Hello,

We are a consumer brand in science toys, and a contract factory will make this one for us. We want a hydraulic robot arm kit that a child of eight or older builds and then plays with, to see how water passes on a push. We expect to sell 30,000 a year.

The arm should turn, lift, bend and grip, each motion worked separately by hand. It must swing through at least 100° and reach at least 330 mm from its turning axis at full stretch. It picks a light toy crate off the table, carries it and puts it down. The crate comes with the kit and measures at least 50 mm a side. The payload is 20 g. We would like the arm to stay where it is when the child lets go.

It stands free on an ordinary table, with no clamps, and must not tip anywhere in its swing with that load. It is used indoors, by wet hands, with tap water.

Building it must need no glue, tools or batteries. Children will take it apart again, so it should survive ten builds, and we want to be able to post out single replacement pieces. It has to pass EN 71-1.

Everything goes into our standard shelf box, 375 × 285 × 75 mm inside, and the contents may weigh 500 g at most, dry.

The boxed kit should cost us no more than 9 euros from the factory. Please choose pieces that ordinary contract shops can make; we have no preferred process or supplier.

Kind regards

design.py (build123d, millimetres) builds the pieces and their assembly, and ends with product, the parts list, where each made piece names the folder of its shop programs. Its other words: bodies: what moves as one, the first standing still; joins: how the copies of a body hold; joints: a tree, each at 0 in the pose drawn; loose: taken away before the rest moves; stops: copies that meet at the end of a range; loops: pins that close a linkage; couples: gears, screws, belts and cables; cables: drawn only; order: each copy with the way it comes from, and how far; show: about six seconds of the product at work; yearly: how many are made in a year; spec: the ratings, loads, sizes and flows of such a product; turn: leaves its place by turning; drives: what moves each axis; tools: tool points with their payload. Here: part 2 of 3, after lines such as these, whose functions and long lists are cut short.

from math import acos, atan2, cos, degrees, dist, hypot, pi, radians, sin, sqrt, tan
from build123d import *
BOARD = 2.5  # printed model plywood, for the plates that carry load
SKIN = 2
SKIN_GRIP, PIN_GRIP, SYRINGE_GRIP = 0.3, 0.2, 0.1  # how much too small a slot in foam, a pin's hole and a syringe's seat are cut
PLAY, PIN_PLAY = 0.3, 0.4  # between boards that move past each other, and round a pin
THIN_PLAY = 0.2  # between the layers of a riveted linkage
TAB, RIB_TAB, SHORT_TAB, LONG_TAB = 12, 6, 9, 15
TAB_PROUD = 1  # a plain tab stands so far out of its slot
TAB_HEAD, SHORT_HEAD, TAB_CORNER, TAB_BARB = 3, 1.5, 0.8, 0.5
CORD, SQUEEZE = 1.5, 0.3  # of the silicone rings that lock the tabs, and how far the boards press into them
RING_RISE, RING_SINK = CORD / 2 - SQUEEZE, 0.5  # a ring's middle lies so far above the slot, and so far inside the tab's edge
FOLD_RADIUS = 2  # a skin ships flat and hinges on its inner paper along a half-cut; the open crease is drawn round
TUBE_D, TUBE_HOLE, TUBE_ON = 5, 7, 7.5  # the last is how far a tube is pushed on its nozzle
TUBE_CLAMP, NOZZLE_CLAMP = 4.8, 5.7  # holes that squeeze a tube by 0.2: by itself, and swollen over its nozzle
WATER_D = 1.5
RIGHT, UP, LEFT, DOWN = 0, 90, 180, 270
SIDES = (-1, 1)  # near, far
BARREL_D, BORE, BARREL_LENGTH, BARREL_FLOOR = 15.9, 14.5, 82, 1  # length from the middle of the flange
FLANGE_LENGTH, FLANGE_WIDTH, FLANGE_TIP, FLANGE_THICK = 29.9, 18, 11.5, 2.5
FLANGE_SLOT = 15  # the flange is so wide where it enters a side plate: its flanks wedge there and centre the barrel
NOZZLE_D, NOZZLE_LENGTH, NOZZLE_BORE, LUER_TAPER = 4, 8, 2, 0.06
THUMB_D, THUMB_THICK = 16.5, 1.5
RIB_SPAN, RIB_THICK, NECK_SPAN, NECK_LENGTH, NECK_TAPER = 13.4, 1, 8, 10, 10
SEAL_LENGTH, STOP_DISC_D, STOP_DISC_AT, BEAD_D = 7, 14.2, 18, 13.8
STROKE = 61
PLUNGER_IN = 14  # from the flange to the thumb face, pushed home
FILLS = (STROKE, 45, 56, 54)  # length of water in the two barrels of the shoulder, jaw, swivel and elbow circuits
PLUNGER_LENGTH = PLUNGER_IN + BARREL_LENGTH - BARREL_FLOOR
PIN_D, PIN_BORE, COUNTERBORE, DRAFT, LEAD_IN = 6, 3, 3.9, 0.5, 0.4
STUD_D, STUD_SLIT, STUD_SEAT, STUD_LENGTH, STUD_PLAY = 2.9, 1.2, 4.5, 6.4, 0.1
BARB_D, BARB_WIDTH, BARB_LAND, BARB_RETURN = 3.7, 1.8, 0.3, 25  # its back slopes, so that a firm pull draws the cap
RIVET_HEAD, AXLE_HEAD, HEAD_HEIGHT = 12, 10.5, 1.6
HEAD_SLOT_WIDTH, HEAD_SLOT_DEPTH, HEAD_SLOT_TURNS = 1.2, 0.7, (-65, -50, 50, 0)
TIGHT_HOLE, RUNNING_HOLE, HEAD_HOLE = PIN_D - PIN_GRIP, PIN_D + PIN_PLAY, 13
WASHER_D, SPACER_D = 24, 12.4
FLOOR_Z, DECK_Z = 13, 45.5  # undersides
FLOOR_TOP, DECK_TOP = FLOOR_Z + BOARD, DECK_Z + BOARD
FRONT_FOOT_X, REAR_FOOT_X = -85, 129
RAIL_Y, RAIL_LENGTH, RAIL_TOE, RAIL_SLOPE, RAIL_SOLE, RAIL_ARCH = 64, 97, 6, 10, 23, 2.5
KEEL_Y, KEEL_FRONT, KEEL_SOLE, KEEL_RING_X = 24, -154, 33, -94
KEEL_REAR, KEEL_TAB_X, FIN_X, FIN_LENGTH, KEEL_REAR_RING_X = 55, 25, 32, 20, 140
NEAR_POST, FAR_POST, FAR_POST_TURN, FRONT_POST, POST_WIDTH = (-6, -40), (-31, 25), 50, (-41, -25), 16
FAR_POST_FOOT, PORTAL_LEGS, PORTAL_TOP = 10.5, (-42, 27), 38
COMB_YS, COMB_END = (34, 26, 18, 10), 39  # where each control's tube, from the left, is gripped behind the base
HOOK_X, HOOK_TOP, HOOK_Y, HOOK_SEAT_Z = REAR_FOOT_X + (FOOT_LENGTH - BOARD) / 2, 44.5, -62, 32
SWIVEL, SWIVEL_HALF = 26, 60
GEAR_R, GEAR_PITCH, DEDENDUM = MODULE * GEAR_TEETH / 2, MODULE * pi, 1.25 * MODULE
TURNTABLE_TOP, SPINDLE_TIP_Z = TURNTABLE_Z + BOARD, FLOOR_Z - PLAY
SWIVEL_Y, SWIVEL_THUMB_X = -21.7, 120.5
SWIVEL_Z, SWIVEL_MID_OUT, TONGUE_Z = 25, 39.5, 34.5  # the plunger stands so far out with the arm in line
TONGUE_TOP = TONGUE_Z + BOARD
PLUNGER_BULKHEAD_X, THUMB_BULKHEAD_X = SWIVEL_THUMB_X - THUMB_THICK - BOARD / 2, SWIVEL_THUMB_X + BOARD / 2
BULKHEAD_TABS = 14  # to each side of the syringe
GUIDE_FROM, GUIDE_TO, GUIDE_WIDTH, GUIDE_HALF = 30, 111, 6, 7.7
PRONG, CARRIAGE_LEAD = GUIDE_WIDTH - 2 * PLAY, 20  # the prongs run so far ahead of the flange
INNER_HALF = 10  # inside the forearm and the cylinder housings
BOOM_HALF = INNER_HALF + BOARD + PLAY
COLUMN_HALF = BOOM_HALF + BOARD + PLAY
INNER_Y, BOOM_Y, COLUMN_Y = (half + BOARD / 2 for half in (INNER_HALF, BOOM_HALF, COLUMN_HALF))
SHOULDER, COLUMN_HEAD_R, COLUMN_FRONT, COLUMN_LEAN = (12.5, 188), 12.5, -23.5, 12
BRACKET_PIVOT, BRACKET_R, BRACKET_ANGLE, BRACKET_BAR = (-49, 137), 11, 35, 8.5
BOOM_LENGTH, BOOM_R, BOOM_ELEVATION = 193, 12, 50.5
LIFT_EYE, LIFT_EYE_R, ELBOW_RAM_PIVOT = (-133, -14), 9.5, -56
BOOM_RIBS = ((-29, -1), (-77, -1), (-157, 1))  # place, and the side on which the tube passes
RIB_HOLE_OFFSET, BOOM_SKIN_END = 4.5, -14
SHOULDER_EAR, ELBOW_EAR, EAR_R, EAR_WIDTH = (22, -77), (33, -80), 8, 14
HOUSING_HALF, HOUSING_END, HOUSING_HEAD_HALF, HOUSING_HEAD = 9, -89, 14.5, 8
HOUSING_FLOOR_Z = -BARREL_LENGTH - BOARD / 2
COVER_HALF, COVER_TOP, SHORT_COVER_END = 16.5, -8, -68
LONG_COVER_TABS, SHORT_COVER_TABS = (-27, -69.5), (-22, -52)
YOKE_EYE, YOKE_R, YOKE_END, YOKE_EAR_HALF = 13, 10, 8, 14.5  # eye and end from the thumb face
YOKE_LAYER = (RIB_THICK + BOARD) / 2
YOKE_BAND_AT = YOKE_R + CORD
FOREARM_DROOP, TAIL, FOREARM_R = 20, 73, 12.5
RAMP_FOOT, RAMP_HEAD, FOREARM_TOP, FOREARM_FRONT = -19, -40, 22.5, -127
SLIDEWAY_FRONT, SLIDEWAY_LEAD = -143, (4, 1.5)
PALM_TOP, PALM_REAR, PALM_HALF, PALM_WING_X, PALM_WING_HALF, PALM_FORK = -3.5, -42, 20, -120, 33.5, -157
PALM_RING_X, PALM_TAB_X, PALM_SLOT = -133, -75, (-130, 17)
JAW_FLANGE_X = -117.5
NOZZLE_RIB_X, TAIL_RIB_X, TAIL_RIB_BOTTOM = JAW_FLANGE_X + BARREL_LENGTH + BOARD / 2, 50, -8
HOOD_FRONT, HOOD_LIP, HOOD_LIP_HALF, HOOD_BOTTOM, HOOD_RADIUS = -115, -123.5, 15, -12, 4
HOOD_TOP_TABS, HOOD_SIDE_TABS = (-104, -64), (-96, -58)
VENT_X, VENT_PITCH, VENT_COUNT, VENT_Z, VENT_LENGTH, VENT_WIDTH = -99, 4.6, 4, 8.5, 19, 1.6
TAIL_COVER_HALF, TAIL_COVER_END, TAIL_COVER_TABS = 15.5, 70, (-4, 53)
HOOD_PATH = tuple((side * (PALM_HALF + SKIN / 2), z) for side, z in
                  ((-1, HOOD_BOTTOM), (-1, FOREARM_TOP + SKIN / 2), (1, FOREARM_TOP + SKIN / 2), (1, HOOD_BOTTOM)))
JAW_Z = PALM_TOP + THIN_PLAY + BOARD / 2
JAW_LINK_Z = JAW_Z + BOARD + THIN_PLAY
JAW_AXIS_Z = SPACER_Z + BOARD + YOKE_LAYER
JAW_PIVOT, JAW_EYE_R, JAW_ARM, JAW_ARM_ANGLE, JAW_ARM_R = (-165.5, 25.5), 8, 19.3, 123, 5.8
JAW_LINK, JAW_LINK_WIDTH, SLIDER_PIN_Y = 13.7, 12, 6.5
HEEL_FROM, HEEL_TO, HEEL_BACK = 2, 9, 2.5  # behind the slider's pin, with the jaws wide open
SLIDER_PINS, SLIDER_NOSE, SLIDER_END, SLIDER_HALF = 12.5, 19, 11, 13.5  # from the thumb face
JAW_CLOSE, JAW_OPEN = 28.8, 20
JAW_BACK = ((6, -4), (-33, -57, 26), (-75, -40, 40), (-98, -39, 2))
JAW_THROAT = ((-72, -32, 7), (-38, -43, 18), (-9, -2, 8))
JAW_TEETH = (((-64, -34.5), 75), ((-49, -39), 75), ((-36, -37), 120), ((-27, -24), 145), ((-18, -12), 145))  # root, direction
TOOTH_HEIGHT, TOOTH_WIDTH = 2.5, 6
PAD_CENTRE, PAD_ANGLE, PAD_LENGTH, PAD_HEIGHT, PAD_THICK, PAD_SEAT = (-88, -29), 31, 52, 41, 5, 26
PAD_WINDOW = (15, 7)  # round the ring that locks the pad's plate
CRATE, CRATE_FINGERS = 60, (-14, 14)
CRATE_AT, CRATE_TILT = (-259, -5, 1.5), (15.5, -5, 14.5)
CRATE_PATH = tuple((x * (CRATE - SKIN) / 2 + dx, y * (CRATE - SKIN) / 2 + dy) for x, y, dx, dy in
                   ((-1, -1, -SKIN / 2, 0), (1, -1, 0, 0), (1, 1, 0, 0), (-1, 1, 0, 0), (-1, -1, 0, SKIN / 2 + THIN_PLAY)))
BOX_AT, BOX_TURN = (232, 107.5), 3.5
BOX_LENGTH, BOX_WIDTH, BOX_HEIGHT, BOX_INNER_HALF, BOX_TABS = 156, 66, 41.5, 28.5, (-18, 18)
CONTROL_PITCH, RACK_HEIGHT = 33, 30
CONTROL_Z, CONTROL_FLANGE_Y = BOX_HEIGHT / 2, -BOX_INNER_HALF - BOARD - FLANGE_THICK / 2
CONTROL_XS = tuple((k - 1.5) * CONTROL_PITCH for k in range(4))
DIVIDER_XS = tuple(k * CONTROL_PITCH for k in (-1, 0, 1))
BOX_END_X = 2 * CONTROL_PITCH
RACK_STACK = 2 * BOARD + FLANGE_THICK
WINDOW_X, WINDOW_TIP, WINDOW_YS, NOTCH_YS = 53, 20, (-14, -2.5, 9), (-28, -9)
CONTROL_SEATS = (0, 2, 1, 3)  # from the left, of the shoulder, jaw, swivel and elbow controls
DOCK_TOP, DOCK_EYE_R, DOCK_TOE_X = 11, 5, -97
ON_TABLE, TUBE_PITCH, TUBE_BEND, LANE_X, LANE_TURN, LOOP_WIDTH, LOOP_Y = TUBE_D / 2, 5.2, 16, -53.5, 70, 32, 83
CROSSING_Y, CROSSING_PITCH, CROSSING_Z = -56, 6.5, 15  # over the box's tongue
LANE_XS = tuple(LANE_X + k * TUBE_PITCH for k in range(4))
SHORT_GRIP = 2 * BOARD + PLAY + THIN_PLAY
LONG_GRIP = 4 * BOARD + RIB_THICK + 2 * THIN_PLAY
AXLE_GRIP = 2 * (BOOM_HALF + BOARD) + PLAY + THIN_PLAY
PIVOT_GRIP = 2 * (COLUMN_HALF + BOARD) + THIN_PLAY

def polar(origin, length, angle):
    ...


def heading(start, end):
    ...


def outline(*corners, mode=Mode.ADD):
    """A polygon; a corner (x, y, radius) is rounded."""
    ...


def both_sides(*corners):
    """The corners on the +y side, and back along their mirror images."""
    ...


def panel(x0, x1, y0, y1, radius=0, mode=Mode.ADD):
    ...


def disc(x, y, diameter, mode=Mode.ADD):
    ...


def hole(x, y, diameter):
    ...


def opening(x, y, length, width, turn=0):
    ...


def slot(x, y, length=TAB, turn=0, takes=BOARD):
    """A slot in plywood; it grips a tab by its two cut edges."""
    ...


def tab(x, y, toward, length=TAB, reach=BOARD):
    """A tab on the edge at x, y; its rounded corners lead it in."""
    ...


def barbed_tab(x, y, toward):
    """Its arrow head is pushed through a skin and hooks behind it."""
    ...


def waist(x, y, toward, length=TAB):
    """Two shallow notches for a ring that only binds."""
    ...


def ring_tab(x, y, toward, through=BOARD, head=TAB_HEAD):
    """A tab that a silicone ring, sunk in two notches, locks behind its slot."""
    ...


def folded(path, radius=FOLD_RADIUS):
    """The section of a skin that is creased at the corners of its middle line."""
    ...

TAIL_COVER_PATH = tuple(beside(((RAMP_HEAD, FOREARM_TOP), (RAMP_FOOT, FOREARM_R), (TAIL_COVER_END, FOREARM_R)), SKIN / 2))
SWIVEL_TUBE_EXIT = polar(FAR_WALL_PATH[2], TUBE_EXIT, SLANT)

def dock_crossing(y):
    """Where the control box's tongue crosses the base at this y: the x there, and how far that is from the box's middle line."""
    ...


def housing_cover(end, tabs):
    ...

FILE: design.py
def make_short_cover():
    return housing_cover(SHORT_COVER_END, SHORT_COVER_TABS)


def plunger_seat(end, band_at):
    """A cross slot for the thumb disc, a slit for the upright rib, and grooves for two rings; x is from the thumb face."""
    opening(THUMB_THICK / 2, 0, THUMB_THICK - SYRINGE_GRIP, THUMB_D + PLAY)
    panel(THUMB_THICK / 2, end, -RIB_THICK / 2, RIB_THICK / 2, mode=Mode.SUBTRACT)
    for side in SIDES:
        waist(end - TAB / 2, side * band_at, UP)


def make_yoke():
    """Two of these sandwich a plunger's rib and make its eye."""
    with BuildPart() as yoke:
        with BuildSketch():
            outline(*both_sides((-YOKE_EYE, YOKE_R), (YOKE_END - TAB, YOKE_R), (YOKE_END - TAB, YOKE_EAR_HALF, 1), (YOKE_END, YOKE_EAR_HALF, 1)))
            disc(-YOKE_EYE, 0, 2 * YOKE_R)
            plunger_seat(YOKE_END, YOKE_BAND_AT)
            hole(-YOKE_EYE, 0, RUNNING_HOLE)
        extrude(amount=BOARD / 2, both=True)
    return yoke.part


def make_washer():
    with BuildPart() as washer:
        with BuildSketch():
            Circle(WASHER_D / 2)
            hole(0, 0, RUNNING_HOLE)
        extrude(amount=BOARD / 2, both=True)
    return washer.part


# ================================================================ forearm
def make_forearm_side():
    slideway = JAW_AXIS_Z - YOKE_LAYER - BOARD / 2 - THIN_PLAY
    with BuildPart() as side:
        with BuildSketch():
            outline((TAIL, -FOREARM_R), (TAIL, FOREARM_R), (RAMP_FOOT, FOREARM_R), (RAMP_HEAD, FOREARM_TOP), (HOOD_LIP + 2, FOREARM_TOP),
                    (FOREARM_FRONT, FOREARM_TOP - 6, 3), (FOREARM_FRONT, slideway), (SLIDEWAY_FRONT + SLIDEWAY_LEAD[0], slideway),
                    (SLIDEWAY_FRONT, slideway - SLIDEWAY_LEAD[1], 1), (SLIDEWAY_FRONT, PALM_TOP), (PALM_REAR, PALM_TOP), (PALM_REAR, -FOREARM_R, 1))
            disc(TAIL, 0, 2 * FOREARM_R)
            for x in HOOD_TOP_TABS:
                tab(x, FOREARM_TOP, UP, SHORT_TAB, SKIN + TAB_PROUD)
            for x in TAIL_COVER_TABS:
                tab(x, FOREARM_R, UP, TAB, SKIN + TAB_PROUD)
            ring_tab(PALM_RING_X, PALM_TOP, DOWN)
            tab(PALM_TAB_X, PALM_TOP, DOWN)
            slot(JAW_FLANGE_X, JAW_AXIS_Z, FLANGE_SLOT, 90, FLANGE_THICK)
            for x in (NOZZLE_RIB_X, TAIL_RIB_X):
                slot(x, 0, turn=90)
            hole(0, 0, RUNNING_HOLE)
            hole(TAIL, 0, TIGHT_HOLE)
        extrude(amount=BOARD / 2, both=True)
    return side.part


def forearm_rib(bottom, top):
    panel(-INNER_HALF, INNER_HALF, bottom, top)
    for side, toward in zip(SIDES, (LEFT, RIGHT)):
        ring_tab(side * INNER_HALF, 0, toward)


def make_nozzle_rib():
    """The jaw syringe's barrel ends against it; its hole centres the nozzle and clamps the tube on it."""
    with BuildPart() as rib:
        with BuildSketch():
            forearm_rib(-FOREARM_R, JAW_AXIS_Z + HOUSING_HALF)
            hole(0, JAW_AXIS_Z, NOZZLE_CLAMP)
        extrude(amount=BOARD / 2, both=True)
    return rib.part


def make_tail_rib():
    """Ties the forearm's sides together near the tail."""
    with BuildPart() as rib:
        with BuildSketch():
            forearm_rib(TAIL_RIB_BOTTOM, FOREARM_R)
        extrude(amount=BOARD / 2, both=True)
    return rib.part


def make_palm():
    """The forearm's floor; its fork carries the jaws."""
    x, y = JAW_PIVOT
    with BuildPart() as palm:
        with BuildSketch():
            outline(*both_sides((PALM_REAR, PALM_HALF), (HOOD_FRONT - 1, PALM_HALF), (PALM_WING_X, PALM_WING_HALF, 2), (x, PALM_WING_HALF),
                                (x, y - JAW_EYE_R), (PALM_FORK, y - JAW_EYE_R, 3)))
            for side, toward in zip(SIDES, (DOWN, UP)):
                disc(x, side * y, 2 * JAW_EYE_R)
                hole(x, side * y, TIGHT_HOLE)
                for at in HOOD_SIDE_TABS:
                    barbed_tab(at, side * PALM_HALF, toward)
                slot(PALM_RING_X, side * INNER_Y)
                slot(PALM_TAB_X, side * INNER_Y)
                slot(PALM_SLOT[0], side * PALM_SLOT[1], LONG_TAB)
        extrude(amount=BOARD / 2, both=True)
    return palm.part


def make_hood():
    """Folded over the jaw syringe, and hooked on the palm's barbed tabs; z runs along the forearm."""
    with BuildPart() as hood:
        with BuildSketch(Plane.XY.offset(HOOD_FRONT)):
            folded(HOOD_PATH, HOOD_RADIUS)
        extrude(amount=PALM_REAR - HOOD_FRONT)
        roof = Plane.XZ.offset(-FOREARM_TOP)
        with BuildSketch(roof):
            outline((-HOOD_LIP_HALF, HOOD_FRONT), (-HOOD_LIP_HALF, HOOD_LIP, 2), (HOOD_LIP_HALF, HOOD_LIP, 2), (HOOD_LIP_HALF, HOOD_FRONT))
        extrude(amount=-SKIN)
        with BuildSketch(roof):
            with Locations(*((side * INNER_Y, z) for side in SIDES for z in HOOD_TOP_TABS)):
                Rectangle(BOARD - SKIN_GRIP, SHORT_TAB)
        extrude(amount=-SKIN, mode=Mode.SUBTRACT)
        with BuildSketch(Plane.YZ):
            with Locations(*((PALM_TOP - BOARD / 2, z) for z in HOOD_SIDE_TABS)):
                Rectangle(BOARD - SKIN_GRIP, TAB)
            with Locations((VENT_Z, VENT_X)), GridLocations(0, VENT_PITCH, 1, VENT_COUNT):
                SlotOverall(VENT_LENGTH, VENT_WIDTH)
        extrude(amount=PALM_HALF + SKIN, both=True, mode=Mode.SUBTRACT)
    return hood.part


def make_tail_cover():
    """Lies on the tail and ramps up to the hood; z runs across the forearm."""
    with BuildPart() as cover:
        with BuildSketch():
            folded(TAIL_COVER_PATH)
        extrude(amount=TAIL_COVER_HALF, both=True)
        fillet(cover.edges().filter_by(Axis.Y).group_by(Axis.X)[-1], 2)
        with Locations(*((x, FOREARM_R + SKIN / 2, side * INNER_Y) for x in TAIL_COVER_TABS for side in SIDES)):
            Box(TAB, SKIN, BOARD - SKIN_GRIP, mode=Mode.SUBTRACT)
    return cover.part


# ================================================================ gripper and crate
def make_slider():
    """Two of these sandwich the jaw plunger's rib and carry the links; x is from the thumb face."""
    with BuildPart() as slider:
        with BuildSketch():
            outline(*both_sides((-SLIDER_NOSE, SLIDER_HALF, 1), (SLIDER_END - TAB, SLIDER_HALF),
                                (SLIDER_END - TAB, SLIDER_HALF + 2 * CORD + 1, 1), (SLIDER_END, SLIDER_HALF + 2 * CORD + 1, 1)))
            plunger_seat(SLIDER_END, SLIDER_HALF + CORD)
            for side in SIDES:
                hole(-SLIDER_PINS, side * SLIDER_PIN_Y, TIGHT_HOLE)
        extrude(amount=BOARD / 2, both=True)
    return slider.part


def make_spacer():
    """Lies between the slider and the links, on both their rivets"""
    with BuildPart() as spacer:
        with BuildSketch():
            SlotCenterToCenter(2 * SLIDER_PIN_Y, SPACER_D, rotation=90)
            for side in SIDES:
                hole(0, side * SLIDER_PIN_Y, RUNNING_HOLE)
        extrude(amount=BOARD / 2, both=True)
    return spacer.part


def make_jaw_link():
    """The heels of the two links meet before the linkage reaches its dead centre; the far link is this one turned over."""
    pin = polar((JAW_PIVOT[0], -JAW_PIVOT[1]), JAW_ARM, JAW_ARM_ANGLE + JAW_OPEN)
    wide_open = heading((JAW_FLANGE_X - jaw_out(JAW_OPEN) - SLIDER_PINS, -SLIDER_PIN_Y), pin)
    with BuildPart() as link:
        with BuildSketch():
            with Locations(Rot(0, 0, -wide_open)):
                outline((0, 0), polar((0, 0), JAW_LINK_WIDTH / 2, wide_open - 90), (HEEL_FROM, SLIDER_PIN_Y), (HEEL_TO, SLIDER_PIN_Y, 1),
                        (HEEL_TO, HEEL_BACK), polar((0, 0), JAW_LINK_WIDTH / 2, wide_open + 90))
            with Locations((JAW_LINK / 2, 0)):
                SlotCenterToCenter(JAW_LINK, JAW_LINK_WIDTH)
            for x in (0, JAW_LINK):
                hole(x, 0, RUNNING_HOLE)
        extrude(amount=BOARD / 2, both=True)
    return link.part


def make_jaw():
    """The far jaw is this one turned over."""
    pin = polar((0, 0), JAW_ARM, JAW_ARM_ANGLE)
    seat = [polar(PAD_CENTRE, side * PAD_SEAT / 2, PAD_ANGLE) for side in SIDES]
    with BuildPart() as jaw:
        with BuildSketch():
            outline(*JAW_BACK, *seat, *JAW_THROAT, polar(pin, JAW_ARM_R, JAW_ARM_ANGLE + 90), polar(pin, JAW_ARM_R, JAW_ARM_ANGLE - 90),
                    polar((0, 0), JAW_ARM_R, JAW_ARM_ANGLE - 90))
            Circle(JAW_EYE_R - 1)
            disc(*pin, 2 * JAW_ARM_R)
            for root, toward in JAW_TEETH:
                with Locations(Location((*root, 0), toward)):
                    outline((-TOOTH_HEIGHT, -TOOTH_WIDTH), (TOOTH_HEIGHT + 1, 0, 1.5), (-TOOTH_HEIGHT, TOOTH_WIDTH))
            ring_tab(*PAD_CENTRE, PAD_ANGLE + 90, head=SHORT_HEAD)
            hole(0, 0, RUNNING_HOLE)
            hole(*pin, TIGHT_HOLE)
        extrude(amount=BOARD / 2, both=True)
    return jaw.part


def make_pad_plate():
    with BuildPart() as plate:
        with BuildSketch():
            RectangleRounded(PAD_LENGTH, PAD_HEIGHT, 1)
            slot(0, 0)
        extrude(amount=BOARD / 2, both=True)
    return plate.part


def make_pad():
    """Self-adhesive EVA foam."""
    with BuildPart() as pad:
        with BuildSketch():
            RectangleRounded(PAD_LENGTH, PAD_HEIGHT, 2)
            RectangleRounded(*PAD_WINDOW, 2, mode=Mode.SUBTRACT)
        extrude(amount=PAD_THICK / 2, both=True)
    return pad.part


def make_crate_sleeve():
    with BuildPart() as sleeve:
        with BuildSketch():
            folded(CRATE_PATH)
        extrude(amount=CRATE / 2, both=True)
        with PolarLocations((CRATE - SKIN) / 2, 4):
            with Locations(*((0, y, end * (CRATE - SKIN) / 2) for y in CRATE_FINGERS for end in SIDES)):
                Box(SKIN, SHORT_TAB - SKIN_GRIP, SKIN, mode=Mode.SUBTRACT)
    return sleeve.part


def make_crate_lid():
    inside = CRATE - 2 * SKIN + SKIN_GRIP
    with BuildPart() as lid:
        with BuildSketch():
            RectangleRounded(inside, inside, FOLD_RADIUS)
            for toward in (RIGHT, UP, LEFT, DOWN):
                for along in CRATE_FINGERS:
                    tab(*polar(polar((0, 0), inside / 2, toward), along, toward + 90), toward, SHORT_TAB, SKIN - SKIN_GRIP / 2)
        extrude(amount=SKIN / 2, both=True)
    return lid.part


# ================================================================ control box
def box_plate():
    RectangleRounded(BOX_LENGTH, BOX_WIDTH, 1)
    for side in SIDES:
        for y in BOX_TABS:
            slot(side * BOX_END_X, y, turn=90)


def make_box_bottom():
    with BuildPart() as bottom:
        with BuildSketch():
            box_plate()
        extrude(amount=BOARD / 2, both=True)
    return bottom.part


def make_box_top():
    """Its windows show the barrels."""
    with BuildPart() as top:
        with BuildSketch():
            box_plate()
            outline((-WINDOW_X, -BOX_WIDTH / 2), (-WINDOW_X, NOTCH_YS[0]), (0, NOTCH_YS[1]), (WINDOW_X, NOTCH_YS[0]), (WINDOW_X, -BOX_WIDTH / 2),
                    mode=Mode.SUBTRACT)
            for side in SIDES:
                outline(*((side * x, y, 0.5) for x, y in zip((WINDOW_X, WINDOW_TIP, WINDOW_X), WINDOW_YS)), mode=Mode.SUBTRACT)
        extrude(amount=BOARD / 2, both=True)
    return top.part


def box_end():
    panel(-BOX_INNER_HALF, BOX_INNER_HALF, BOARD, BOX_HEIGHT - BOARD)
    for y in BOX_TABS:
        tab(y, BOARD, DOWN)
        ring_tab(y, BOX_HEIGHT - BOARD, UP)
    tab(-BOX_INNER_HALF, CONTROL_Z, LEFT, reach=RACK_STACK)
    tab(BOX_INNER_HALF, CONTROL_Z, RIGHT)


def make_box_end():
    with BuildPart() as end:
        with BuildSketch():
            box_end()
        extrude(amount=BOARD / 2, both=True)
    return end.part


DOCK_Z, DOCK_RING_AT = (BOARD + DOCK_TOP) / 2, dock_crossing(KEEL_Y - BOARD / 2)[1] + RING_RISE


def make_dock_end():
    """The box's left end. Its tongue goes through the dock rail and the far keel, and a ring draws its heel against the rail."""
    heel = dock_crossing(RAIL_Y + BOARD / 2)[1] - BOARD / 2 * tan(radians(BOX_TURN))
    with BuildPart() as end:
        with BuildSketch():
            box_end()
            tab(-BOX_INNER_HALF, DOCK_Z, LEFT, DOCK_TOP - BOARD, DOCK_RING_AT + CORD / 2 + TAB_HEAD - BOX_INNER_HALF)
            waist(-DOCK_RING_AT, DOCK_Z, LEFT, DOCK_TOP - BOARD)
            panel(-heel, -BOX_WIDTH / 2 - PLAY, 0, DOCK_Z)
        extrude(amount=BOARD / 2, both=True)
    return end.part


def make_divider():
    """Ties the racks together against the pull on the plungers."""
    with BuildPart() as divider:
        with BuildSketch():
            Rectangle(2 * BOX_INNER_HALF, RACK_HEIGHT)
            ring_tab(-BOX_INNER_HALF, 0, LEFT, RACK_STACK)
            ring_tab(BOX_INNER_HALF, 0, RIGHT)
        extrude(amount=BOARD / 2, both=True)
    return divider.part


def make_middle_divider():
    with BuildPart() as divider:
        with BuildSketch():
            Rectangle(2 * BOX_INNER_HALF, RACK_HEIGHT)
            tab(-BOX_INNER_HALF, 0, LEFT, reach=RACK_STACK + TAB_PROUD)
            tab(BOX_INNER_HALF, 0, RIGHT, reach=BOARD + TAB_PROUD)
        extrude(amount=BOARD / 2, both=True)
    return divider.part


def rack(hole_d, toe=False):
    """One notch in its lower edge passes the tongue, and one pinches the four tubes on the box's bottom."""
    edge = -RACK_HEIGHT / 2
    with BuildPart() as plate:
        with BuildSketch():
            SlotOverall(BOX_LENGTH, RACK_HEIGHT)
            if toe:
                under_foot = FLOOR_Z - THIN_PLAY - CONTROL_Z
                outline((DOCK_TOE_X, edge, 2), (0, edge), (0, under_foot), (DOCK_TOE_X, under_foot, 2))
            for x in CONTROL_XS:
                hole(x, 0, hole_d)
            for x in (-BOX_END_X, *DIVIDER_XS, BOX_END_X):
                slot(x, 0, turn=90)
            opening(-BOX_END_X, DOCK_Z - CONTROL_Z, BOARD + PLAY, DOCK_TOP - BOARD + PLAY)
            with Locations((sum(LANE_XS) / len(LANE_XS), BOARD + TUBE_CLAMP / 2 - CONTROL_Z)):
                SlotCenterToCenter(LANE_XS[-1] - LANE_XS[0] + PLAY, TUBE_CLAMP, mode=Mode.SUBTRACT)
        extrude(amount=BOARD / 2, both=True)
    return plate.part


def make_barrel_rack():
    """Two of these hold the four control barrels."""
    return rack(BARREL_D - SYRINGE_GRIP)


def make_plunger_rack():
    """Goes over the thumb discs and traps the four flanges; its toe hooks under the base's rear foot."""
    return rack(THUMB_D + PLAY, toe=True)


# ================================================================ moulded pins; the head bears on z = 0 and the shank points to -z
def pin_head(diameter):
    return (0, HEAD_HEIGHT), (diameter / 2, HEAD_HEIGHT, HEAD_HEIGHT - LEAD_IN), (diameter / 2, 0)


def shank(root, tip):
    return (PIN_D / 2, root), (PIN_D / 2, tip + LEAD_IN), (PIN_D / 2 - LEAD_IN, tip), (0, tip)


def socket(tip, top, counterbore):
    """Half the section of a bore for a cap's stud, with a ledge for its barbs."""
    ledge = tip + STUD_SEAT + (counterbore - PIN_BORE) / 2 * tan(radians(BARB_RETURN))
    outline((0, tip), (PIN_BORE / 2, tip), (PIN_BORE / 2, tip + STUD_SEAT), (counterbore / 2, ledge),
            (counterbore / 2 + (top - ledge) * tan(radians(DRAFT)), top), (0, top))


def sleeve_pin(head, grip):
    """Tight in one layer of boards and running in the others."""
    with BuildPart() as pin:
        with BuildSketch(Plane.XZ):
            outline(*pin_head(head), *shank(0, -grip))
        revolve(axis=Axis.Z)
        with BuildSketch(Plane.XZ):
            socket(-grip, HEAD_HEIGHT, COUNTERBORE)
        revolve(axis=Axis.Z, mode=Mode.SUBTRACT)
    return pin.part


def cap(head, slotted=False):
    """Its split stud snaps behind the ledge in a sleeve."""
    neck = -STUD_SEAT - STUD_PLAY
    crest = neck - (BARB_D - STUD_D) / 2 * tan(radians(BARB_RETURN))
    with BuildPart() as stud:
        with BuildSketch(Plane.XZ):
            outline((0, 0), (STUD_D / 2, 0), (STUD_D / 2, neck), (BARB_D / 2, crest), (BARB_D / 2, crest - BARB_LAND),
                    (STUD_D / 2 - STUD_PLAY, -STUD_LENGTH), (0, -STUD_LENGTH))
        revolve(axis=Axis.Z)
        Box(BARB_D + STUD_PLAY, BARB_WIDTH, 2 * STUD_LENGTH, mode=Mode.INTERSECT)
        with BuildSketch(Plane.XZ):
            with Locations((0, -STUD_LENGTH)):
                SlotOverall(2 * STUD_LENGTH, STUD_SLIT, rotation=90)
        extrude(amount=BARB_WIDTH, both=True, mode=Mode.SUBTRACT)
        with BuildSketch(Plane.XZ):
            outline(*pin_head(head), (0, 0))
        revolve(axis=Axis.Z)
        if slotted:
            with BuildSketch(Plane.XY.offset(HEAD_HEIGHT)):
                Rectangle(HEAD_SLOT_WIDTH, head)
            extrude(amount=-HEAD_SLOT_DEPTH, mode=Mode.SUBTRACT)
    return stud.part


def make_short_rivet():
    return sleeve_pin(RIVET_HEAD, SHORT_GRIP)


def make_pivot_pin():
    """Goes right through the column, from outside."""
    return sleeve_pin(RIVET_HEAD, PIVOT_GRIP)


def make_long_rivet():
    return sleeve_pin(RIVET_HEAD, LONG_GRIP)


def make_axle():
    return sleeve_pin(AXLE_HEAD, AXLE_GRIP)


def make_rivet_cap():
    return cap(RIVET_HEAD)


def make_axle_cap():
    return cap(AXLE_HEAD, slotted=True)


# ================================================================ bought parts
def stretched_ring(length, width):
    """A silicone ring as it lies round a tab; the sizes are those of its middle line."""
    with BuildPart() as band:
        with BuildLine() as path:
            FilletPolyline((-length / 2, -width / 2), (length / 2, -width / 2), (length / 2, width / 2), (-length / 2, width / 2),
                           radius=CORD * 0.6, close=True)
        with BuildSketch(Plane.YZ):
            disc(-width / 2, 0, CORD)
        sweep(path=path.wire())
    return band.part


def make_tab_ring():
    return stretched_ring(TAB - 2 * RING_SINK, BOARD + 2 * RING_RISE)


def make_yoke_ring():
    return stretched_ring(TAB, 2 * BOARD + RIB_THICK + 2 * RING_RISE)


def make_carriage_ring():
    return stretched_ring(2 * BOARD + FLANGE_THICK + 2 * RING_RISE, PRONG)


def make_dock_ring():
    return stretched_ring(DOCK_TOP - BOARD, BOARD + 2 * RING_RISE)


def make_barrel():
    """Its origin is the middle of the flange, and the nozzle points to -z."""
    floor, tip = BARREL_FLOOR - BARREL_LENGTH, -BARREL_LENGTH - NOZZLE_LENGTH
    bead = floor + STOP_DISC_AT + STROKE
    with BuildPart() as barrel:
        with BuildSketch():
            Circle(FLANGE_WIDTH / 2)
            outline(*both_sides((-FLANGE_LENGTH / 2, FLANGE_TIP / 2, 2), (-FLANGE_TIP / 2, FLANGE_WIDTH / 2, 10),
                                (FLANGE_TIP / 2, FLANGE_WIDTH / 2, 10), (FLANGE_LENGTH / 2, FLANGE_TIP / 2, 2)))
            hole(0, 0, BORE)
        extrude(amount=FLANGE_THICK / 2, both=True)
        with BuildSketch(Plane.XZ):
            outline((BORE / 2, 0), (BARREL_D / 2, 0), (BARREL_D / 2, -BARREL_LENGTH, 1),
                    ((NOZZLE_D + LUER_TAPER * NOZZLE_LENGTH) / 2, -BARREL_LENGTH), (NOZZLE_D / 2, tip), (NOZZLE_BORE / 2, tip),
                    (NOZZLE_BORE / 2, floor), (BORE / 2, floor), (BORE / 2, bead), (BEAD_D / 2, bead), (BORE / 2, bead + 1))
        revolve(axis=Axis.Z)
    return barrel.part


def make_plunger():
    """Its origin is the thumb face."""
    piston, stop = SEAL_LENGTH - PLUNGER_LENGTH, STOP_DISC_AT - PLUNGER_LENGTH
    edge = [(NECK_SPAN / 2, -THUMB_THICK), (NECK_SPAN / 2, -NECK_LENGTH), (RIB_SPAN / 2, -NECK_LENGTH - NECK_TAPER), (RIB_SPAN / 2, piston)]
    with BuildPart() as plunger:
        with BuildSketch(Plane.XZ, Plane.YZ):
            outline(*edge, *((-x, z) for x, z in reversed(edge)))
        extrude(amount=RIB_THICK / 2, both=True)
        with Locations((0, 0, -THUMB_THICK / 2)):
            Cylinder(THUMB_D / 2, THUMB_THICK)
        with Locations((0, 0, stop - RIB_THICK / 2), (0, 0, piston + RIB_THICK / 2)):
            Cylinder(STOP_DISC_D / 2, RIB_THICK)
        with Locations((0, 0, piston - SEAL_LENGTH / 4)):
            Cylinder(NECK_SPAN / 2, SEAL_LENGTH / 2)
    return plunger.part


def make_seal():
    """The plunger's rubber tip, with two lips; it has the plunger's origin."""
    back, face = SEAL_LENGTH - PLUNGER_LENGTH, -PLUNGER_LENGTH
    lip, groove, socket = BORE / 2, BORE / 2 - 0.6, back - SEAL_LENGTH / 2
    with BuildPart() as seal:
        with BuildSketch(Plane.XZ):
            outline((0, face), (lip, face), (lip, face + 1.5), (groove, face + 2), (groove, back - 2), (lip, back - 1.5), (lip, back),
                    (NECK_SPAN / 2, back), (NECK_SPAN / 2, socket), (0, socket))
        revolve(axis=Axis.Z)
    return seal.part


def level(x=0, y=0, z=0):
    return Pos(x, y, z)


def lengthwise(y=0, x=0, z=0):
    """Stands a board in the x-z plane."""
    return Pos(x, y, z) * Plane.XZ.location


def crosswise(x=0, y=0, z=0):
    """Stands a board in the y-z plane."""
    return Pos(x, y, z) * Plane.YZ.location


def facing(side, half, x=0, z=0):
    """A pin's head on the face so far to that side of the middle plane."""
    return Pos(x, side * half, z) * Rot(-90 * side, 0, 0)


def ringed(board, x, y, toward, through=BOARD):
    """The locking ring of a board's tab."""
    return board * Pos(*polar((x, y), through + RING_RISE, toward)) * Rot(0, 0, toward + 90) * Rot(90, 0, 0)


def capped(pin, grip):
    """The other end of a pin, facing back along it."""
    return pin * Pos(0, 0, -grip) * OVER


def on_link(origin, angle, point):
    return polar(polar(origin, point[0], angle), point[1], angle + 90)


def cylinder_pose(pivot, eye, ear):
    """The frame of a lift cylinder between its two pins, and how far its plunger stands out."""
    along = sqrt(dist(pivot, eye) ** 2 - ear[0] ** 2)
    tilt = heading(pivot, eye) - degrees(atan2(along, -ear[0]))
    return COLUMN * Pos(pivot[0], 0, pivot[1]) * Rot(0, -tilt, 0) * Pos(-ear[0], 0, -ear[1]), along + ear[1] - YOKE_EYE


def lift_range(hinge, pivot, eye, ear, travel):
    a, b = dist(hinge, pivot), dist(hinge, eye)
    opening = lambda span: degrees(acos((a * a + b * b - span * span) / (2 * a * b)))
    return [round(opening(hypot(ear[0], out + YOKE_EYE - ear[1])) - opening(dist(pivot, eye)), 2) for out in travel]


def swivel_out(angle):
    """How far the swivel plunger stands out when the arm is at this angle to the base."""
    return SWIVEL_MID_OUT - GEAR_R * radians(angle)


def swivel_flange_x(angle):
    return SWIVEL_THUMB_X - swivel_out(angle)


def jaw_out(opening):
    pin = polar((JAW_PIVOT[0], -JAW_PIVOT[1]), JAW_ARM, JAW_ARM_ANGLE + opening)
    return JAW_FLANGE_X - SLIDER_PINS - pin[0] - sqrt(JAW_LINK ** 2 - (pin[1] + SLIDER_PIN_Y) ** 2)


ELBOW = on_link(SHOULDER, -BOOM_ELEVATION, (-BOOM_LENGTH, 0))
LIFT_PIN = on_link(SHOULDER, -BOOM_ELEVATION, LIFT_EYE)
ELBOW_RAM_PIN = on_link(SHOULDER, -BOOM_ELEVATION, (ELBOW_RAM_PIVOT, 0))
TAIL_PIN = on_link(ELBOW, FOREARM_DROOP, (TAIL, 0))
SWIVEL_OUT, JAW_OUT = swivel_out(SWIVEL), jaw_out(0)

BASE, OVER = Pos(0, 0, 0), Rot(180, 0, 0)
COLUMN = Rot(0, 0, SWIVEL)
BOOM = COLUMN * Pos(SHOULDER[0], 0, SHOULDER[1]) * Rot(0, BOOM_ELEVATION, 0)
FOREARM = COLUMN * Pos(ELBOW[0], 0, ELBOW[1]) * Rot(0, -FOREARM_DROOP, 0)
BOX = Pos(*BOX_AT) * Rot(0, 0, BOX_TURN)
SHOULDER_RAM, SHOULDER_OUT = cylinder_pose(BRACKET_PIVOT, LIFT_PIN, SHOULDER_EAR)
ELBOW_RAM, ELBOW_OUT = cylinder_pose(ELBOW_RAM_PIN, TAIL_PIN, (-ELBOW_EAR[0], ELBOW_EAR[1]))
ELBOW_RAM *= Rot(0, 0, 180)
JAW_RAM = FOREARM * Pos(JAW_FLANGE_X, 0, JAW_AXIS_Z) * Rot(0, -90, 0)
SWIVEL_RAM = Pos(swivel_flange_x(SWIVEL), SWIVEL_Y, SWIVEL_Z) * Rot(0, 90, 0)
HOUSINGS = (SHOULDER_RAM, ELBOW_RAM)

# Syringes 1 to 4 work, and 5 to 8 are their controls. What one plunger of a pair stands out, the other is pushed in.
CIRCUITS = ("shoulder", "jaw", "swivel", "elbow")
RAMS, RAM_OUTS = (SHOULDER_RAM, JAW_RAM, SWIVEL_RAM, ELBOW_RAM), (SHOULDER_OUT, JAW_OUT, SWIVEL_OUT, ELBOW_OUT)
CONTROLS = tuple(BOX * Pos(CONTROL_XS[seat], CONTROL_FLANGE_Y, CONTROL_Z) * Rot(90, 0, 0) for seat in CONTROL_SEATS)
BARRELS = [ram * Rot(0, 0, 90) for ram in RAMS] + list(CONTROLS)
CONTROL_OUTS = [2 * PLUNGER_IN + fill - out for fill, out in zip(FILLS, RAM_OUTS)]

PLUNGERS = [barrel * Pos(0, 0, out) for barrel, out in zip(BARRELS, (*RAM_OUTS, *CONTROL_OUTS))]
RAM_TRAVELS = ((PLUNGER_IN, PLUNGER_IN + FILLS[0]), (jaw_out(-JAW_CLOSE), jaw_out(JAW_OPEN)),
               (swivel_out(SWIVEL_HALF), swivel_out(-SWIVEL_HALF)), (PLUNGER_IN, PLUNGER_IN + FILLS[3]))

RAILS = [lengthwise(side * RAIL_Y, x) for x in (FRONT_FOOT_X, REAR_FOOT_X) for side in SIDES]
KEELS = [lengthwise(side * KEEL_Y) for side in SIDES]
DECK_TIES = [crosswise(*NEAR_POST), level(*FAR_POST) * Rot(0, 0, FAR_POST_TURN) * lengthwise(), crosswise(HOOK_X, SWIVEL_Y)]
CARRIAGE = level(swivel_flange_x(SWIVEL), SWIVEL_Y)
HOUSING_FLOORS = [housing * level(z=HOUSING_FLOOR_Z) for housing in HOUSINGS]
YOKES = [housing * Pos(0, 0, out) * Rot(0, 90, 0) * lengthwise() for housing, out in zip(HOUSINGS, (SHOULDER_OUT, ELBOW_OUT))]
FOREARM_SIDES = [FOREARM * lengthwise(side * INNER_Y) for side in SIDES]
FOREARM_RIBS = [FOREARM * crosswise(x) for x in (NOZZLE_RIB_X, TAIL_RIB_X)]
SLIDER = FOREARM * level(JAW_FLANGE_X - JAW_OUT, 0, JAW_AXIS_Z)
JAWS = [FOREARM * level(JAW_PIVOT[0], side * JAW_PIVOT[1], JAW_Z) * Rot(90 + 90 * side, 0, 0) for side in SIDES]
PADS = [jaw * Pos(*PAD_CENTRE) * Rot(0, 0, PAD_ANGLE) for jaw in JAWS]
JAW_PINS = [polar((JAW_PIVOT[0], side * JAW_PIVOT[1]), JAW_ARM, -side * JAW_ARM_ANGLE) for side in SIDES]
SLIDER_PIN_PLACES = [(JAW_FLANGE_X - JAW_OUT - SLIDER_PINS, side * SLIDER_PIN_Y) for side in SIDES]
JAW_LINKS = [FOREARM * level(*a, JAW_LINK_Z) * Rot(0, 0, heading(a, b)) * Rot(90 + 90 * side, 0, 0)
             for a, b, side in zip(SLIDER_PIN_PLACES, JAW_PINS, SIDES)]
CRATE_PLACE = FOREARM * Pos(*CRATE_AT) * Rot(0, 0, CRATE_TILT[2]) * Rot(0, CRATE_TILT[1], 0) * Rot(CRATE_TILT[0], 0, 0)
BOX_ENDS = [BOX * crosswise(side * BOX_END_X) for side in SIDES]
DIVIDERS = [BOX * crosswise(x, 0, CONTROL_Z) for x in DIVIDER_XS[::2]]

# The sleeves go in from the hidden side, and the caps show.
SHORT_RIVETS = [
    *(FOREARM * level(JAW_PIVOT[0], side * JAW_PIVOT[1], PALM_TOP - BOARD) * OVER for side in SIDES),  # 1, 2: jaw pivots
    *(FOREARM * level(*pin, JAW_Z - BOARD / 2) * OVER for pin in JAW_PINS)]  # 3, 4: jaw arms
LONG_RIVETS = [capped(FOREARM * level(*pin, JAW_AXIS_Z + YOKE_LAYER + BOARD / 2), LONG_GRIP) for pin in SLIDER_PIN_PLACES]
PIVOT_PINS = [COLUMN * facing(1, COLUMN_HALF + BOARD, *pin) for pin in (SHOULDER, BRACKET_PIVOT)]
RIVET_CAPS = [
    *(capped(pin, SHORT_GRIP) for pin in SHORT_RIVETS), *(capped(pin, LONG_GRIP) for pin in LONG_RIVETS),  # 1 to 4, 5 and 6
    *(capped(pin, PIVOT_GRIP) for pin in PIVOT_PINS), COLUMN * level(z=SPINDLE_TIP_Z) * OVER]  # 7 and 8, 9: spindle
AXLES = [COLUMN * facing(1, BOOM_HALF + BOARD, *pin) for pin in (LIFT_PIN, ELBOW, ELBOW_RAM_PIN, TAIL_PIN)]
TAB_RINGS = [
    *(ringed(rail, 0, FLOOR_Z, UP) for rail in RAILS), *(ringed(keel, KEEL_RING_X, FLOOR_Z, UP) for keel in KEELS),  # 1 to 6: feet
    *(ringed(tie, 0, DECK_Z, UP) for tie in DECK_TIES),  # 7 to 9: deck
    *(ringed(tie, foot, FLOOR_TOP, DOWN) for tie, foot in zip(DECK_TIES, (0, FAR_POST_FOOT, BULKHEAD_TABS))),  # 10 to 12: under the floor
    *(ringed(floor, 0, side * INNER_HALF, 90 * side) for floor in HOUSING_FLOORS for side in SIDES),  # 13 to 16: housings
    *(ringed(rib, side * INNER_HALF, 0, 90 - 90 * side) for side in SIDES for rib in FOREARM_RIBS),  # 17 to 20: forearm ribs
    *(ringed(side, PALM_RING_X, PALM_TOP, DOWN) for side in FOREARM_SIDES),  # 21, 22: under the palm
    *(ringed(end, y, BOX_HEIGHT - BOARD, UP) for end in BOX_ENDS for y in BOX_TABS),  # 23 to 26: box top
    *(ringed(divider, -BOX_INNER_HALF, 0, LEFT, RACK_STACK) for divider in DIVIDERS),  # 27, 28: plunger rack
    *(ringed(divider, BOX_INNER_HALF, 0, RIGHT) for divider in DIVIDERS),  # 29, 30: rear rack
    ringed(KEELS[1], KEEL_REAR_RING_X, FLOOR_Z, UP),  # 31: far keel
    *(ringed(jaw, *PAD_CENTRE, PAD_ANGLE + 90) for jaw in JAWS)]  # 32, 33: pad plates
CARRIAGE_RINGS = [
    *(CARRIAGE * level(-CARRIAGE_LEAD, side * GUIDE_HALF, DECK_TOP + PLAY + CORD / 2) for side in SIDES),  # 1, 2: over the deck
    CARRIAGE * level(z=TONGUE_TOP + RING_RISE)]  # 3: on the tongue
YOKE_RINGS = [
    *(yoke * lengthwise(side * YOKE_BAND_AT, YOKE_END - TAB / 2) for yoke in YOKES for side in SIDES),
    *(SLIDER * lengthwise(side * (SLIDER_HALF + CORD), SLIDER_END - TAB / 2) for side in SIDES)]


# ================================================================ helpers for the product's description
def spot(frame, x=0, y=0, z=0):
    return [round(v, 3) for v in (frame * Pos(x, y, z)).position]


def way(frame, x=0, y=0, z=0):
    return [round(v, 5) for v in (frame * Pos(x, y, z)).position - frame.position]


def copies(piece, *numbers):
    return [f"{piece}-{n}" for n in numbers or (1,)]


def run_of(piece, first, last):
    return copies(piece, *range(first, last + 1))


def syringe(number):
    return [f"{part}-{number}" for part in ("Barrel", "Plunger", "Seal")]


def pressed(these, those):
    return [[a, b, "press"] for a in these for b in those]


def paired(these, those, how="press"):
    return [[a, b, how] for a, b in zip(these, those)]


def put(names, frame=None, x=0, y=0, z=0):
    """One step of the assembly; x, y, z is where the copies start from, in that frame."""
    if frame is None:
        return {"put": names}
    travel = hypot(x, y, z)
    return {"put": names, "from": way(frame, x / travel, y / travel, z / travel), "travel": travel}


def put_round(names, frame, *moves):
    return {"put": names, "path": [way(frame, *move) for move in moves]}


def from_both_sides(names, frame, travel):
    """The first half of the copies comes from the near side, the second from the far side."""
    half = len(names) // 2
    return [put(names[:half], frame, y=-travel), put(names[half:], frame, y=travel)]


def housing_steps(number, syringe_number, side_plate):
    frame, pair = HOUSINGS[number - 1], (2 * number - 1, 2 * number)
    return [put(syringe(syringe_number)), put(copies("Housing floor", number), frame, z=-15),
            *from_both_sides(copies(side_plate, 1, 2), frame, 15), *from_both_sides(copies("Tab ring", *(12 + n for n in pair)), frame, 10),
            put(copies("Long cover", number), frame, x=-10), put(copies("Short cover", number), frame, x=40),
            *from_both_sides(copies("Yoke", *pair), frame, 20), *from_both_sides(copies("Yoke ring", *pair), YOKES[number - 1], 10)]


def hinge(name, on, moves, at, axis, limits=None):
    return {"name": name, "type": "hinge", "on": on, "moves": moves, "at": at, "axis": axis, **({"range": limits} if limits else {})}


def slide(name, on, frame, limits):
    return {"name": name, "type": "slide", "on": on, "moves": name, "at": spot(frame), "axis": way(frame, z=1), "range": [round(v, 2) for v in limits]}


def via(body, frame, point, direction):
    return [body, spot(frame, *point), way(frame, *Vector(direction).normalized())]


def made(folder, finish, material="plywood"):
    return {"folder": folder, "material": material, "finish": finish}


# The sheets are printed and varnished before they are cut.
YELLOW, PALE_YELLOW, ORANGE, GREY = (f"{colour} printed paper" for colour in ("#eab41a", "#f6c445", "#f5ac28", "#4d5258"))
BOARD_PIECES = (
    "Rail", "Dock rail", "Keel", "Far keel", "Near post", "Far post", "Front post", "Front rib", "Plunger bulkhead", "Thumb bulkhead",
    "Hook bulkhead", "Deck", "Carriage", "Flange plate", "Tongue", "Turntable", "Key", "Column side", "Column web", "Boom side", "Boom rib",
    "Shoulder housing side", "Elbow housing side", "Housing floor", "Yoke", "Washer", "Spacer", "Forearm side", "Nozzle rib", "Tail rib", "Palm",
    "Slider", "Jaw link", "Jaw", "Pad plate", "Box bottom", "Box top", "Dock end", "Box end", "Divider", "Middle divider", "Barrel rack",
    "Plunger rack")
SKIN_PIECES = (
    "Side wall", "Rear wall", "Front wall", "Far wall", "Column skin", "Boom skin", "Boom belly", "Boom spine", "Long cover", "Short cover",
    "Hood", "Tail cover")
RIVET_PIECES = ("Short rivet", "Long rivet", "Pivot pin", "Rivet cap")
SYRINGE = "syringe 10 mL, Luer slip, as a water cylinder"
RUNNERS = [*run_of("Rail", 1, 3), "Dock rail-1", "Keel-1", "Far keel-1"]
DECK_WEBS = ["Far post-1", "Front post-1", "Plunger bulkhead-1", "Thumb bulkhead-1", "Hook bulkhead-1"]
BOX_WEBS = ["Dock end-1", "Box end-1", *copies("Divider", 1, 2), "Middle divider-1"]
ACROSS, UPRIGHT, PALM_NORMAL = way(COLUMN, y=1), [0, 0, 1], way(FOREARM, z=1)
NOZZLE_TIP = (0, 0, -BARREL_LENGTH - NOZZLE_LENGTH)
THUMB_NEWTONS, SEAL_NEWTONS, PEAK_BAR = 16, 3, 1.4  # a steady thumb, the friction of one seal, and the water under a thumb of 26 N
RAM_NEWTONS = THUMB_NEWTONS - 2 * SEAL_NEWTONS
SET_DOWN_SWIVEL, SET_DOWN_SHOULDER, SET_DOWN_ELBOW, DRAW_BACK, CRATE_DROP = 15, -26, 12, 15, 22
SET_DOWN_DROOP = radians(FOREARM_DROOP - SET_DOWN_SHOULDER + SET_DOWN_ELBOW)
CRATE_UP, TABLE_UP = Vector(way(CRATE_PLACE, x=1)), Vector(way(FOREARM, x=sin(SET_DOWN_DROOP), z=cos(SET_DOWN_DROOP)))
CRATE_SETTLES = round(CRATE_UP.get_angle(TABLE_UP), 1)


# Each tube's way from its working syringe to the comb, as body, frame, point and direction
TUBE_WAYS = (
    [("column", COLUMN, (-50, 14, 91), (0.55, 0.4, -0.7)), ("frame", BASE, (-27, 35, 58), (0.45, 0.8, -0.45)),
     ("frame", BASE, (18, 58, 25), (1, 0, -0.3)), ("frame", BASE, (80, 42, 24), (1, -0.3, 0))],
    [("forearm", FOREARM, (-4, 0, 7), (1, 0, 0)), ("forearm", FOREARM, (11.5, 0, -5), (0.25, 0, -1)),
     ("boom", BOOM, (BOOM_RIBS[2][0], 0, RIB_HOLE_OFFSET), (1, 0, 0)), ("boom", BOOM, (BOOM_RIBS[1][0], 0, -RIB_HOLE_OFFSET), (1, 0, -0.1)),
     ("boom", BOOM, (ELBOW_RAM_PIVOT, 0, -6.5), (1, 0, 0)), ("boom", BOOM, (BOOM_RIBS[0][0], 0, -RIB_HOLE_OFFSET), (1, 0, 0)),
     ("column", COLUMN, (4, 0, 165), (0.05, 0, -1)), ("column", COLUMN, (30, 4, 100), (0.7, 0.35, -0.7)),
     ("frame", BASE, (44, 44, 52), (0.3, 0.2, -0.9)), ("frame", BASE, (76, 32, 29), (1, -0.6, -0.2))],
    [("frame", BASE, (-17, SWIVEL_Y, SWIVEL_Z), (-1, 0, 0)), ("frame", BASE, (-35, -4, 23), (0, 1, -0.1)), ("frame", BASE, (-17, 14, 21), (1, 0, -0.05)),
     ("frame", BASE, (*SWIVEL_TUBE_EXIT, FLOOR_TOP + 3), (1, 0.1, 0)), ("frame", BASE, (95, 24, 20), (1, 0.2, 0.2))],
    [("column", COLUMN, (35, 0, 190), (0.25, 0, -1)), ("column", COLUMN, (43, 3, 115), (0.1, 0.1, -1)),
     ("frame", BASE, (48, 34, 54), (0.3, 0.1, -0.95)), ("frame", BASE, (80, 19, 29), (1, -0.5, -0.2))])
RAM_HOLDERS = ("shoulder cylinder", "forearm", "frame", "elbow cylinder")
RAM_WAYS = (SHOULDER_RAM, JAW_RAM, SWIVEL_RAM * OVER, ELBOW_RAM)  # z is the way in which each ram moves as it fills
BARREL_BODIES = ("shoulder cylinder", "forearm", "swivel ram", "elbow cylinder")
PISTON_BODIES = ("shoulder ram", "jaw ram", "frame", "elbow ram")


def box_way(seat):
    """From the comb over the box's tongue, under the first plunger and the racks, and round to a control's nozzle"""
    x, nozzle, side, low = LANE_XS[seat], CONTROL_XS[seat], CONTROL_XS[seat] + LOOP_WIDTH, BOARD + TUBE_CLAMP / 2
    centre = (LANE_XS[-1] + TUBE_BEND, BOX_WIDTH / 2)
    lane = centre[1] + centre[0] - x
    along_the_back = [((centre[0], lane, ON_TABLE), (1, 0, 0)), ((side - TUBE_BEND, lane, ON_TABLE), (1, 0, 0)),
                      ((side, lane + TUBE_BEND, ON_TABLE), (0, 1, 0))]
    points = [((-BOX_END_X, CROSSING_Y - seat * CROSSING_PITCH, CROSSING_Z + seat / 2), (1, 0.5, -0.6)),
              ((x, -BOX_WIDTH / 2 - 4, low), (0, 1, 0)), ((x, BOX_WIDTH / 2, low), (0, 1, 0)),
              ((*polar(centre, centre[0] - x, 180 - LANE_TURN), ON_TABLE), (*polar((0, 0), 1, 90 - LANE_TURN), 0)),
              *(along_the_back if seat else []),
              ((side, LOOP_Y, ON_TABLE), (0, 1, 0)), ((side - LOOP_WIDTH / 2, LOOP_Y + LOOP_WIDTH / 2, ON_TABLE + 2), (-1, 0, 0.2)),
              ((nozzle, LOOP_Y - 2, CONTROL_Z - BARREL_D / 2), (0, -1, 0.4))]
    return [("frame", BASE, (THUMB_BULKHEAD_X, COMB_YS[seat], SWIVEL_Z), (1, 0, 0)), *(("frame", BOX, *point) for point in points)]


def circuit(number):
    """A tube from nozzle to nozzle, and the water in it from piston to piston."""
    name, inward = CIRCUITS[number], (0, 0, 1)
    route = [via(BARREL_BODIES[number], RAMS[number], NOZZLE_TIP, (0, 0, -1)),
             *(via(*point) for point in TUBE_WAYS[number] + box_way(CONTROL_SEATS[number])), via("frame", CONTROLS[number], NOZZLE_TIP, inward)]
    piston, seat = (0, 0, -PLUNGER_LENGTH), (0, 0, NOZZLE_TIP[2] + TUBE_ON)
    return [{"d": TUBE_D, "finish": "#eef0f0 plastic", "through": [via(BARREL_BODIES[number], RAMS[number], seat, (0, 0, -1)), *route,
                                                                   via("frame", CONTROLS[number], seat, inward)]},
            {"d": WATER_D, "finish": "clear", "through": [via(PISTON_BODIES[number], PLUNGERS[number], piston, (0, 0, -1)), *route,
                                                          via(f"{name} control", PLUNGERS[number + 4], piston, inward)]}]


def move(seconds, swivel, shoulder, elbow, jaw=0, crate=0):
    return {"move": {"swivel": swivel, "shoulder": shoulder, "elbow": elbow, "jaw": jaw, "crate.slide": round(crate, 1),
                     "crate.turn": CRATE_SETTLES if crate else 0}, "seconds": seconds}


def folder(piece):
    return piece.lower().replace(" ", "_")


product = {
    "name": "Hydraulic robot arm kit",
    "yearly": 30000,
    "pieces": {
        **{piece: made(folder(piece), YELLOW) for piece in BOARD_PIECES},
        **{piece: made(folder(piece), PALE_YELLOW, "foam") for piece in SKIN_PIECES},
        **{piece: made(folder(piece), "white plastic", "acetal (POM)") for piece in RIVET_PIECES},
        **{piece: made(folder(piece), "black plastic", "acetal (POM)") for piece in ("Axle", "Axle cap", "Spindle", "Swivel gear")},
        "Swivel bush": made("swivel_bush", "black plastic", "PA6"),
        "Floor": made("floor", GREY),
        "Column back": made("column_back", GREY, "foam"),
        **{piece: made(folder(piece), ORANGE, "foam") for piece in ("Crate sleeve", "Crate lid")},
        "Pad": made("pad", "#1462b4 foam", "foam"),
        "Barrel": {"bought": SYRINGE, "material": "PP", "finish": "clear", "grams": 3.6},
        "Plunger": {"bought": SYRINGE, "material": "PP", "finish": "white plastic", "grams": 2.6},
        "Seal": {"bought": SYRINGE, "material": "rubber", "finish": "black rubber", "grams": 0.9},
        # The rings lock tabs and bind plates, and seal nothing; they are drawn as they lie, stretched by a fifth to a third.
        "Tab ring": {"bought": "silicone O-ring 5 x 1.5", "material": "silicone", "finish": "#f4ead2 plastic"},
        "Carriage ring": {"bought": "silicone O-ring 5.5 x 1.5", "material": "silicone", "finish": "#f4ead2 plastic"},
        "Dock ring": {"bought": "silicone O-ring 4 x 1.5", "material": "silicone", "finish": "#f4ead2 plastic"},
        "Yoke ring": {"bought": "silicone O-ring 8 x 1.5", "material": "silicone", "finish": "#f4ead2 plastic"},
    },
    "bodies": {
        "frame": [],  # the base, and the control box that is docked to it
        "column": [*copies("Turntable"), *copies("Spindle"), *copies("Swivel gear"), *copies("Key"), *copies("Column side", 1, 2),
                   *copies("Column skin", 1, 2), *copies("Column web"), *copies("Column back"), *copies("Washer", 1, 2),
                   *copies("Pivot pin", 1, 2), *copies("Rivet cap", 7, 8, 9)],
        "boom": [*copies("Boom side", 1, 2), *copies("Boom skin", 1, 2), *copies("Boom rib", 1, 2, 3), *copies("Boom belly"), *copies("Boom spine"),
                 *copies("Axle", 1, 2, 3), *copies("Axle cap", 1, 2, 3)],
        "forearm": [*copies("Forearm side", 1, 2), *copies("Nozzle rib"), *copies("Tail rib"), *copies("Palm"), *copies("Hood"), *copies("Tail cover"),
                    *copies("Barrel", 2), *run_of("Tab ring", 17, 22), *copies("Washer", 3, 4), *copies("Axle", 4), *copies("Axle cap", 4),
                    *copies("Short rivet", 1, 2), *copies("Rivet cap", 1, 2)],
        **{f"{name} jaw": [f"{piece}-{n}" for piece in ("Jaw", "Pad plate", "Pad")] + [f"Short rivet-{n + 2}", f"Rivet cap-{n + 2}", f"Tab ring-{n + 31}"]
           for n, name in ((1, "near"), (2, "far"))},
        "near link": copies("Jaw link", 1),
        "far link": copies("Jaw link", 2),
        "shoulder cylinder": [*copies("Barrel", 1), *copies("Shoulder housing side", 1, 2), *copies("Housing floor", 1), *copies("Long cover", 1),
                              *copies("Short cover", 1), *copies("Tab ring", 13, 14)],
        "elbow cylinder": [*copies("Barrel", 4), *copies("Elbow housing side", 1, 2), *copies("Housing floor", 2), *copies("Long cover", 2),
                           *copies("Short cover", 2), *copies("Tab ring", 15, 16)],
        "shoulder ram": [*syringe(1)[1:], *copies("Yoke", 1, 2), *copies("Yoke ring", 1, 2)],
        "jaw ram": [*syringe(2)[1:], *copies("Slider", 1, 2), *copies("Yoke ring", 5, 6), *copies("Spacer"), *copies("Long rivet", 1, 2),
                    *copies("Rivet cap", 5, 6)],
        "swivel ram": [*copies("Barrel", 3), *copies("Carriage", 1, 2), *copies("Flange plate", 1, 2), *copies("Tongue"),
                       *run_of("Carriage ring", 1, 3)],
        "elbow ram": [*syringe(4)[1:], *copies("Yoke", 3, 4), *copies("Yoke ring", 3, 4)],
        **{f"{name} control": syringe(n)[1:] for n, name in enumerate(CIRCUITS, 5)},
        "crate": [*copies("Crate sleeve"), *copies("Crate lid", 1, 2)],
    },
    "joins": [
        # base
        *pressed(copies("Floor"), [*RUNNERS, *copies("Front rib"), *copies("Side wall"), *copies("Rear wall")]),
        *pressed(copies("Floor") + copies("Deck"), DECK_WEBS + copies("Near post")),
        *pressed(copies("Deck"), ["Far keel-1", "Swivel bush-1", "Side wall-1", "Front wall-1", "Far wall-1"]),
        *paired(["Front rib-1", "Thumb bulkhead-1", "Side wall-1"], ["Front wall-1", "Far wall-1", "Rear wall-1"]),
        *pressed(copies("Barrel", 3), copies("Carriage", 1, 2) + copies("Flange plate", 1)),
        *pressed(copies("Tongue"), copies("Carriage", 1, 2) + copies("Flange plate", 1, 2)),
        # column
        *pressed(copies("Column side", 1, 2), ["Turntable-1", "Spindle-1", "Key-1", "Column web-1", "Column back-1", *copies("Pivot pin", 1, 2)]),
        *pressed(copies("Column web"), [*copies("Turntable"), *copies("Column skin", 1, 2)]),
        *pressed(copies("Spindle"), copies("Swivel gear")),
        # boom
        *pressed(copies("Boom rib", 1, 2, 3), copies("Boom side", 1, 2) + copies("Boom skin", 1, 2)),
        *pressed(copies("Boom side", 1, 2), ["Boom belly-1", "Boom spine-1", *copies("Axle", 1, 2, 3)]),
        # lift cylinders
        *pressed(copies("Shoulder housing side", 1, 2), ["Barrel-1", "Housing floor-1", "Long cover-1", "Short cover-1"]),
        *pressed(copies("Elbow housing side", 1, 2), ["Barrel-4", "Housing floor-2", "Long cover-2", "Short cover-2"]),
        *paired(run_of("Yoke", 1, 4) + copies("Slider", 1, 2), copies("Plunger", 1, 1, 4, 4, 2, 2)),
        # forearm and gripper
        *pressed(copies("Forearm side", 1, 2), ["Barrel-2", "Nozzle rib-1", "Tail rib-1", "Palm-1", "Hood-1", "Tail cover-1", "Axle-4"]),
        *pressed(copies("Slider", 1, 2), copies("Long rivet", 1, 2)),
        *pressed(copies("Palm"), copies("Hood")),
        *paired(copies("Palm", 1, 1) + copies("Jaw", 1, 2), run_of("Short rivet", 1, 4)),
        *paired(copies("Jaw", 1, 2), copies("Pad plate", 1, 2)),
        *paired(copies("Pad plate", 1, 2), copies("Pad", 1, 2), "glue"),  # the pads come self-adhesive, and the kit has no glue
        *pressed(copies("Crate sleeve"), copies("Crate lid", 1, 2)),
        # caps
        *paired(run_of("Short rivet", 1, 4) + copies("Long rivet", 1, 2) + copies("Pivot pin", 1, 2) + copies("Spindle"),
                run_of("Rivet cap", 1, 9), "snap"),
        *paired(run_of("Axle", 1, 4), run_of("Axle cap", 1, 4), "snap"),
        # control box
        *pressed(BOX_WEBS, copies("Barrel rack", 1, 2) + copies("Plunger rack")),
        *pressed(["Dock end-1", "Box end-1"], ["Box bottom-1", "Box top-1"]),
        *pressed(copies("Barrel rack", 1, 2), run_of("Barrel", 5, 8)),
    ],
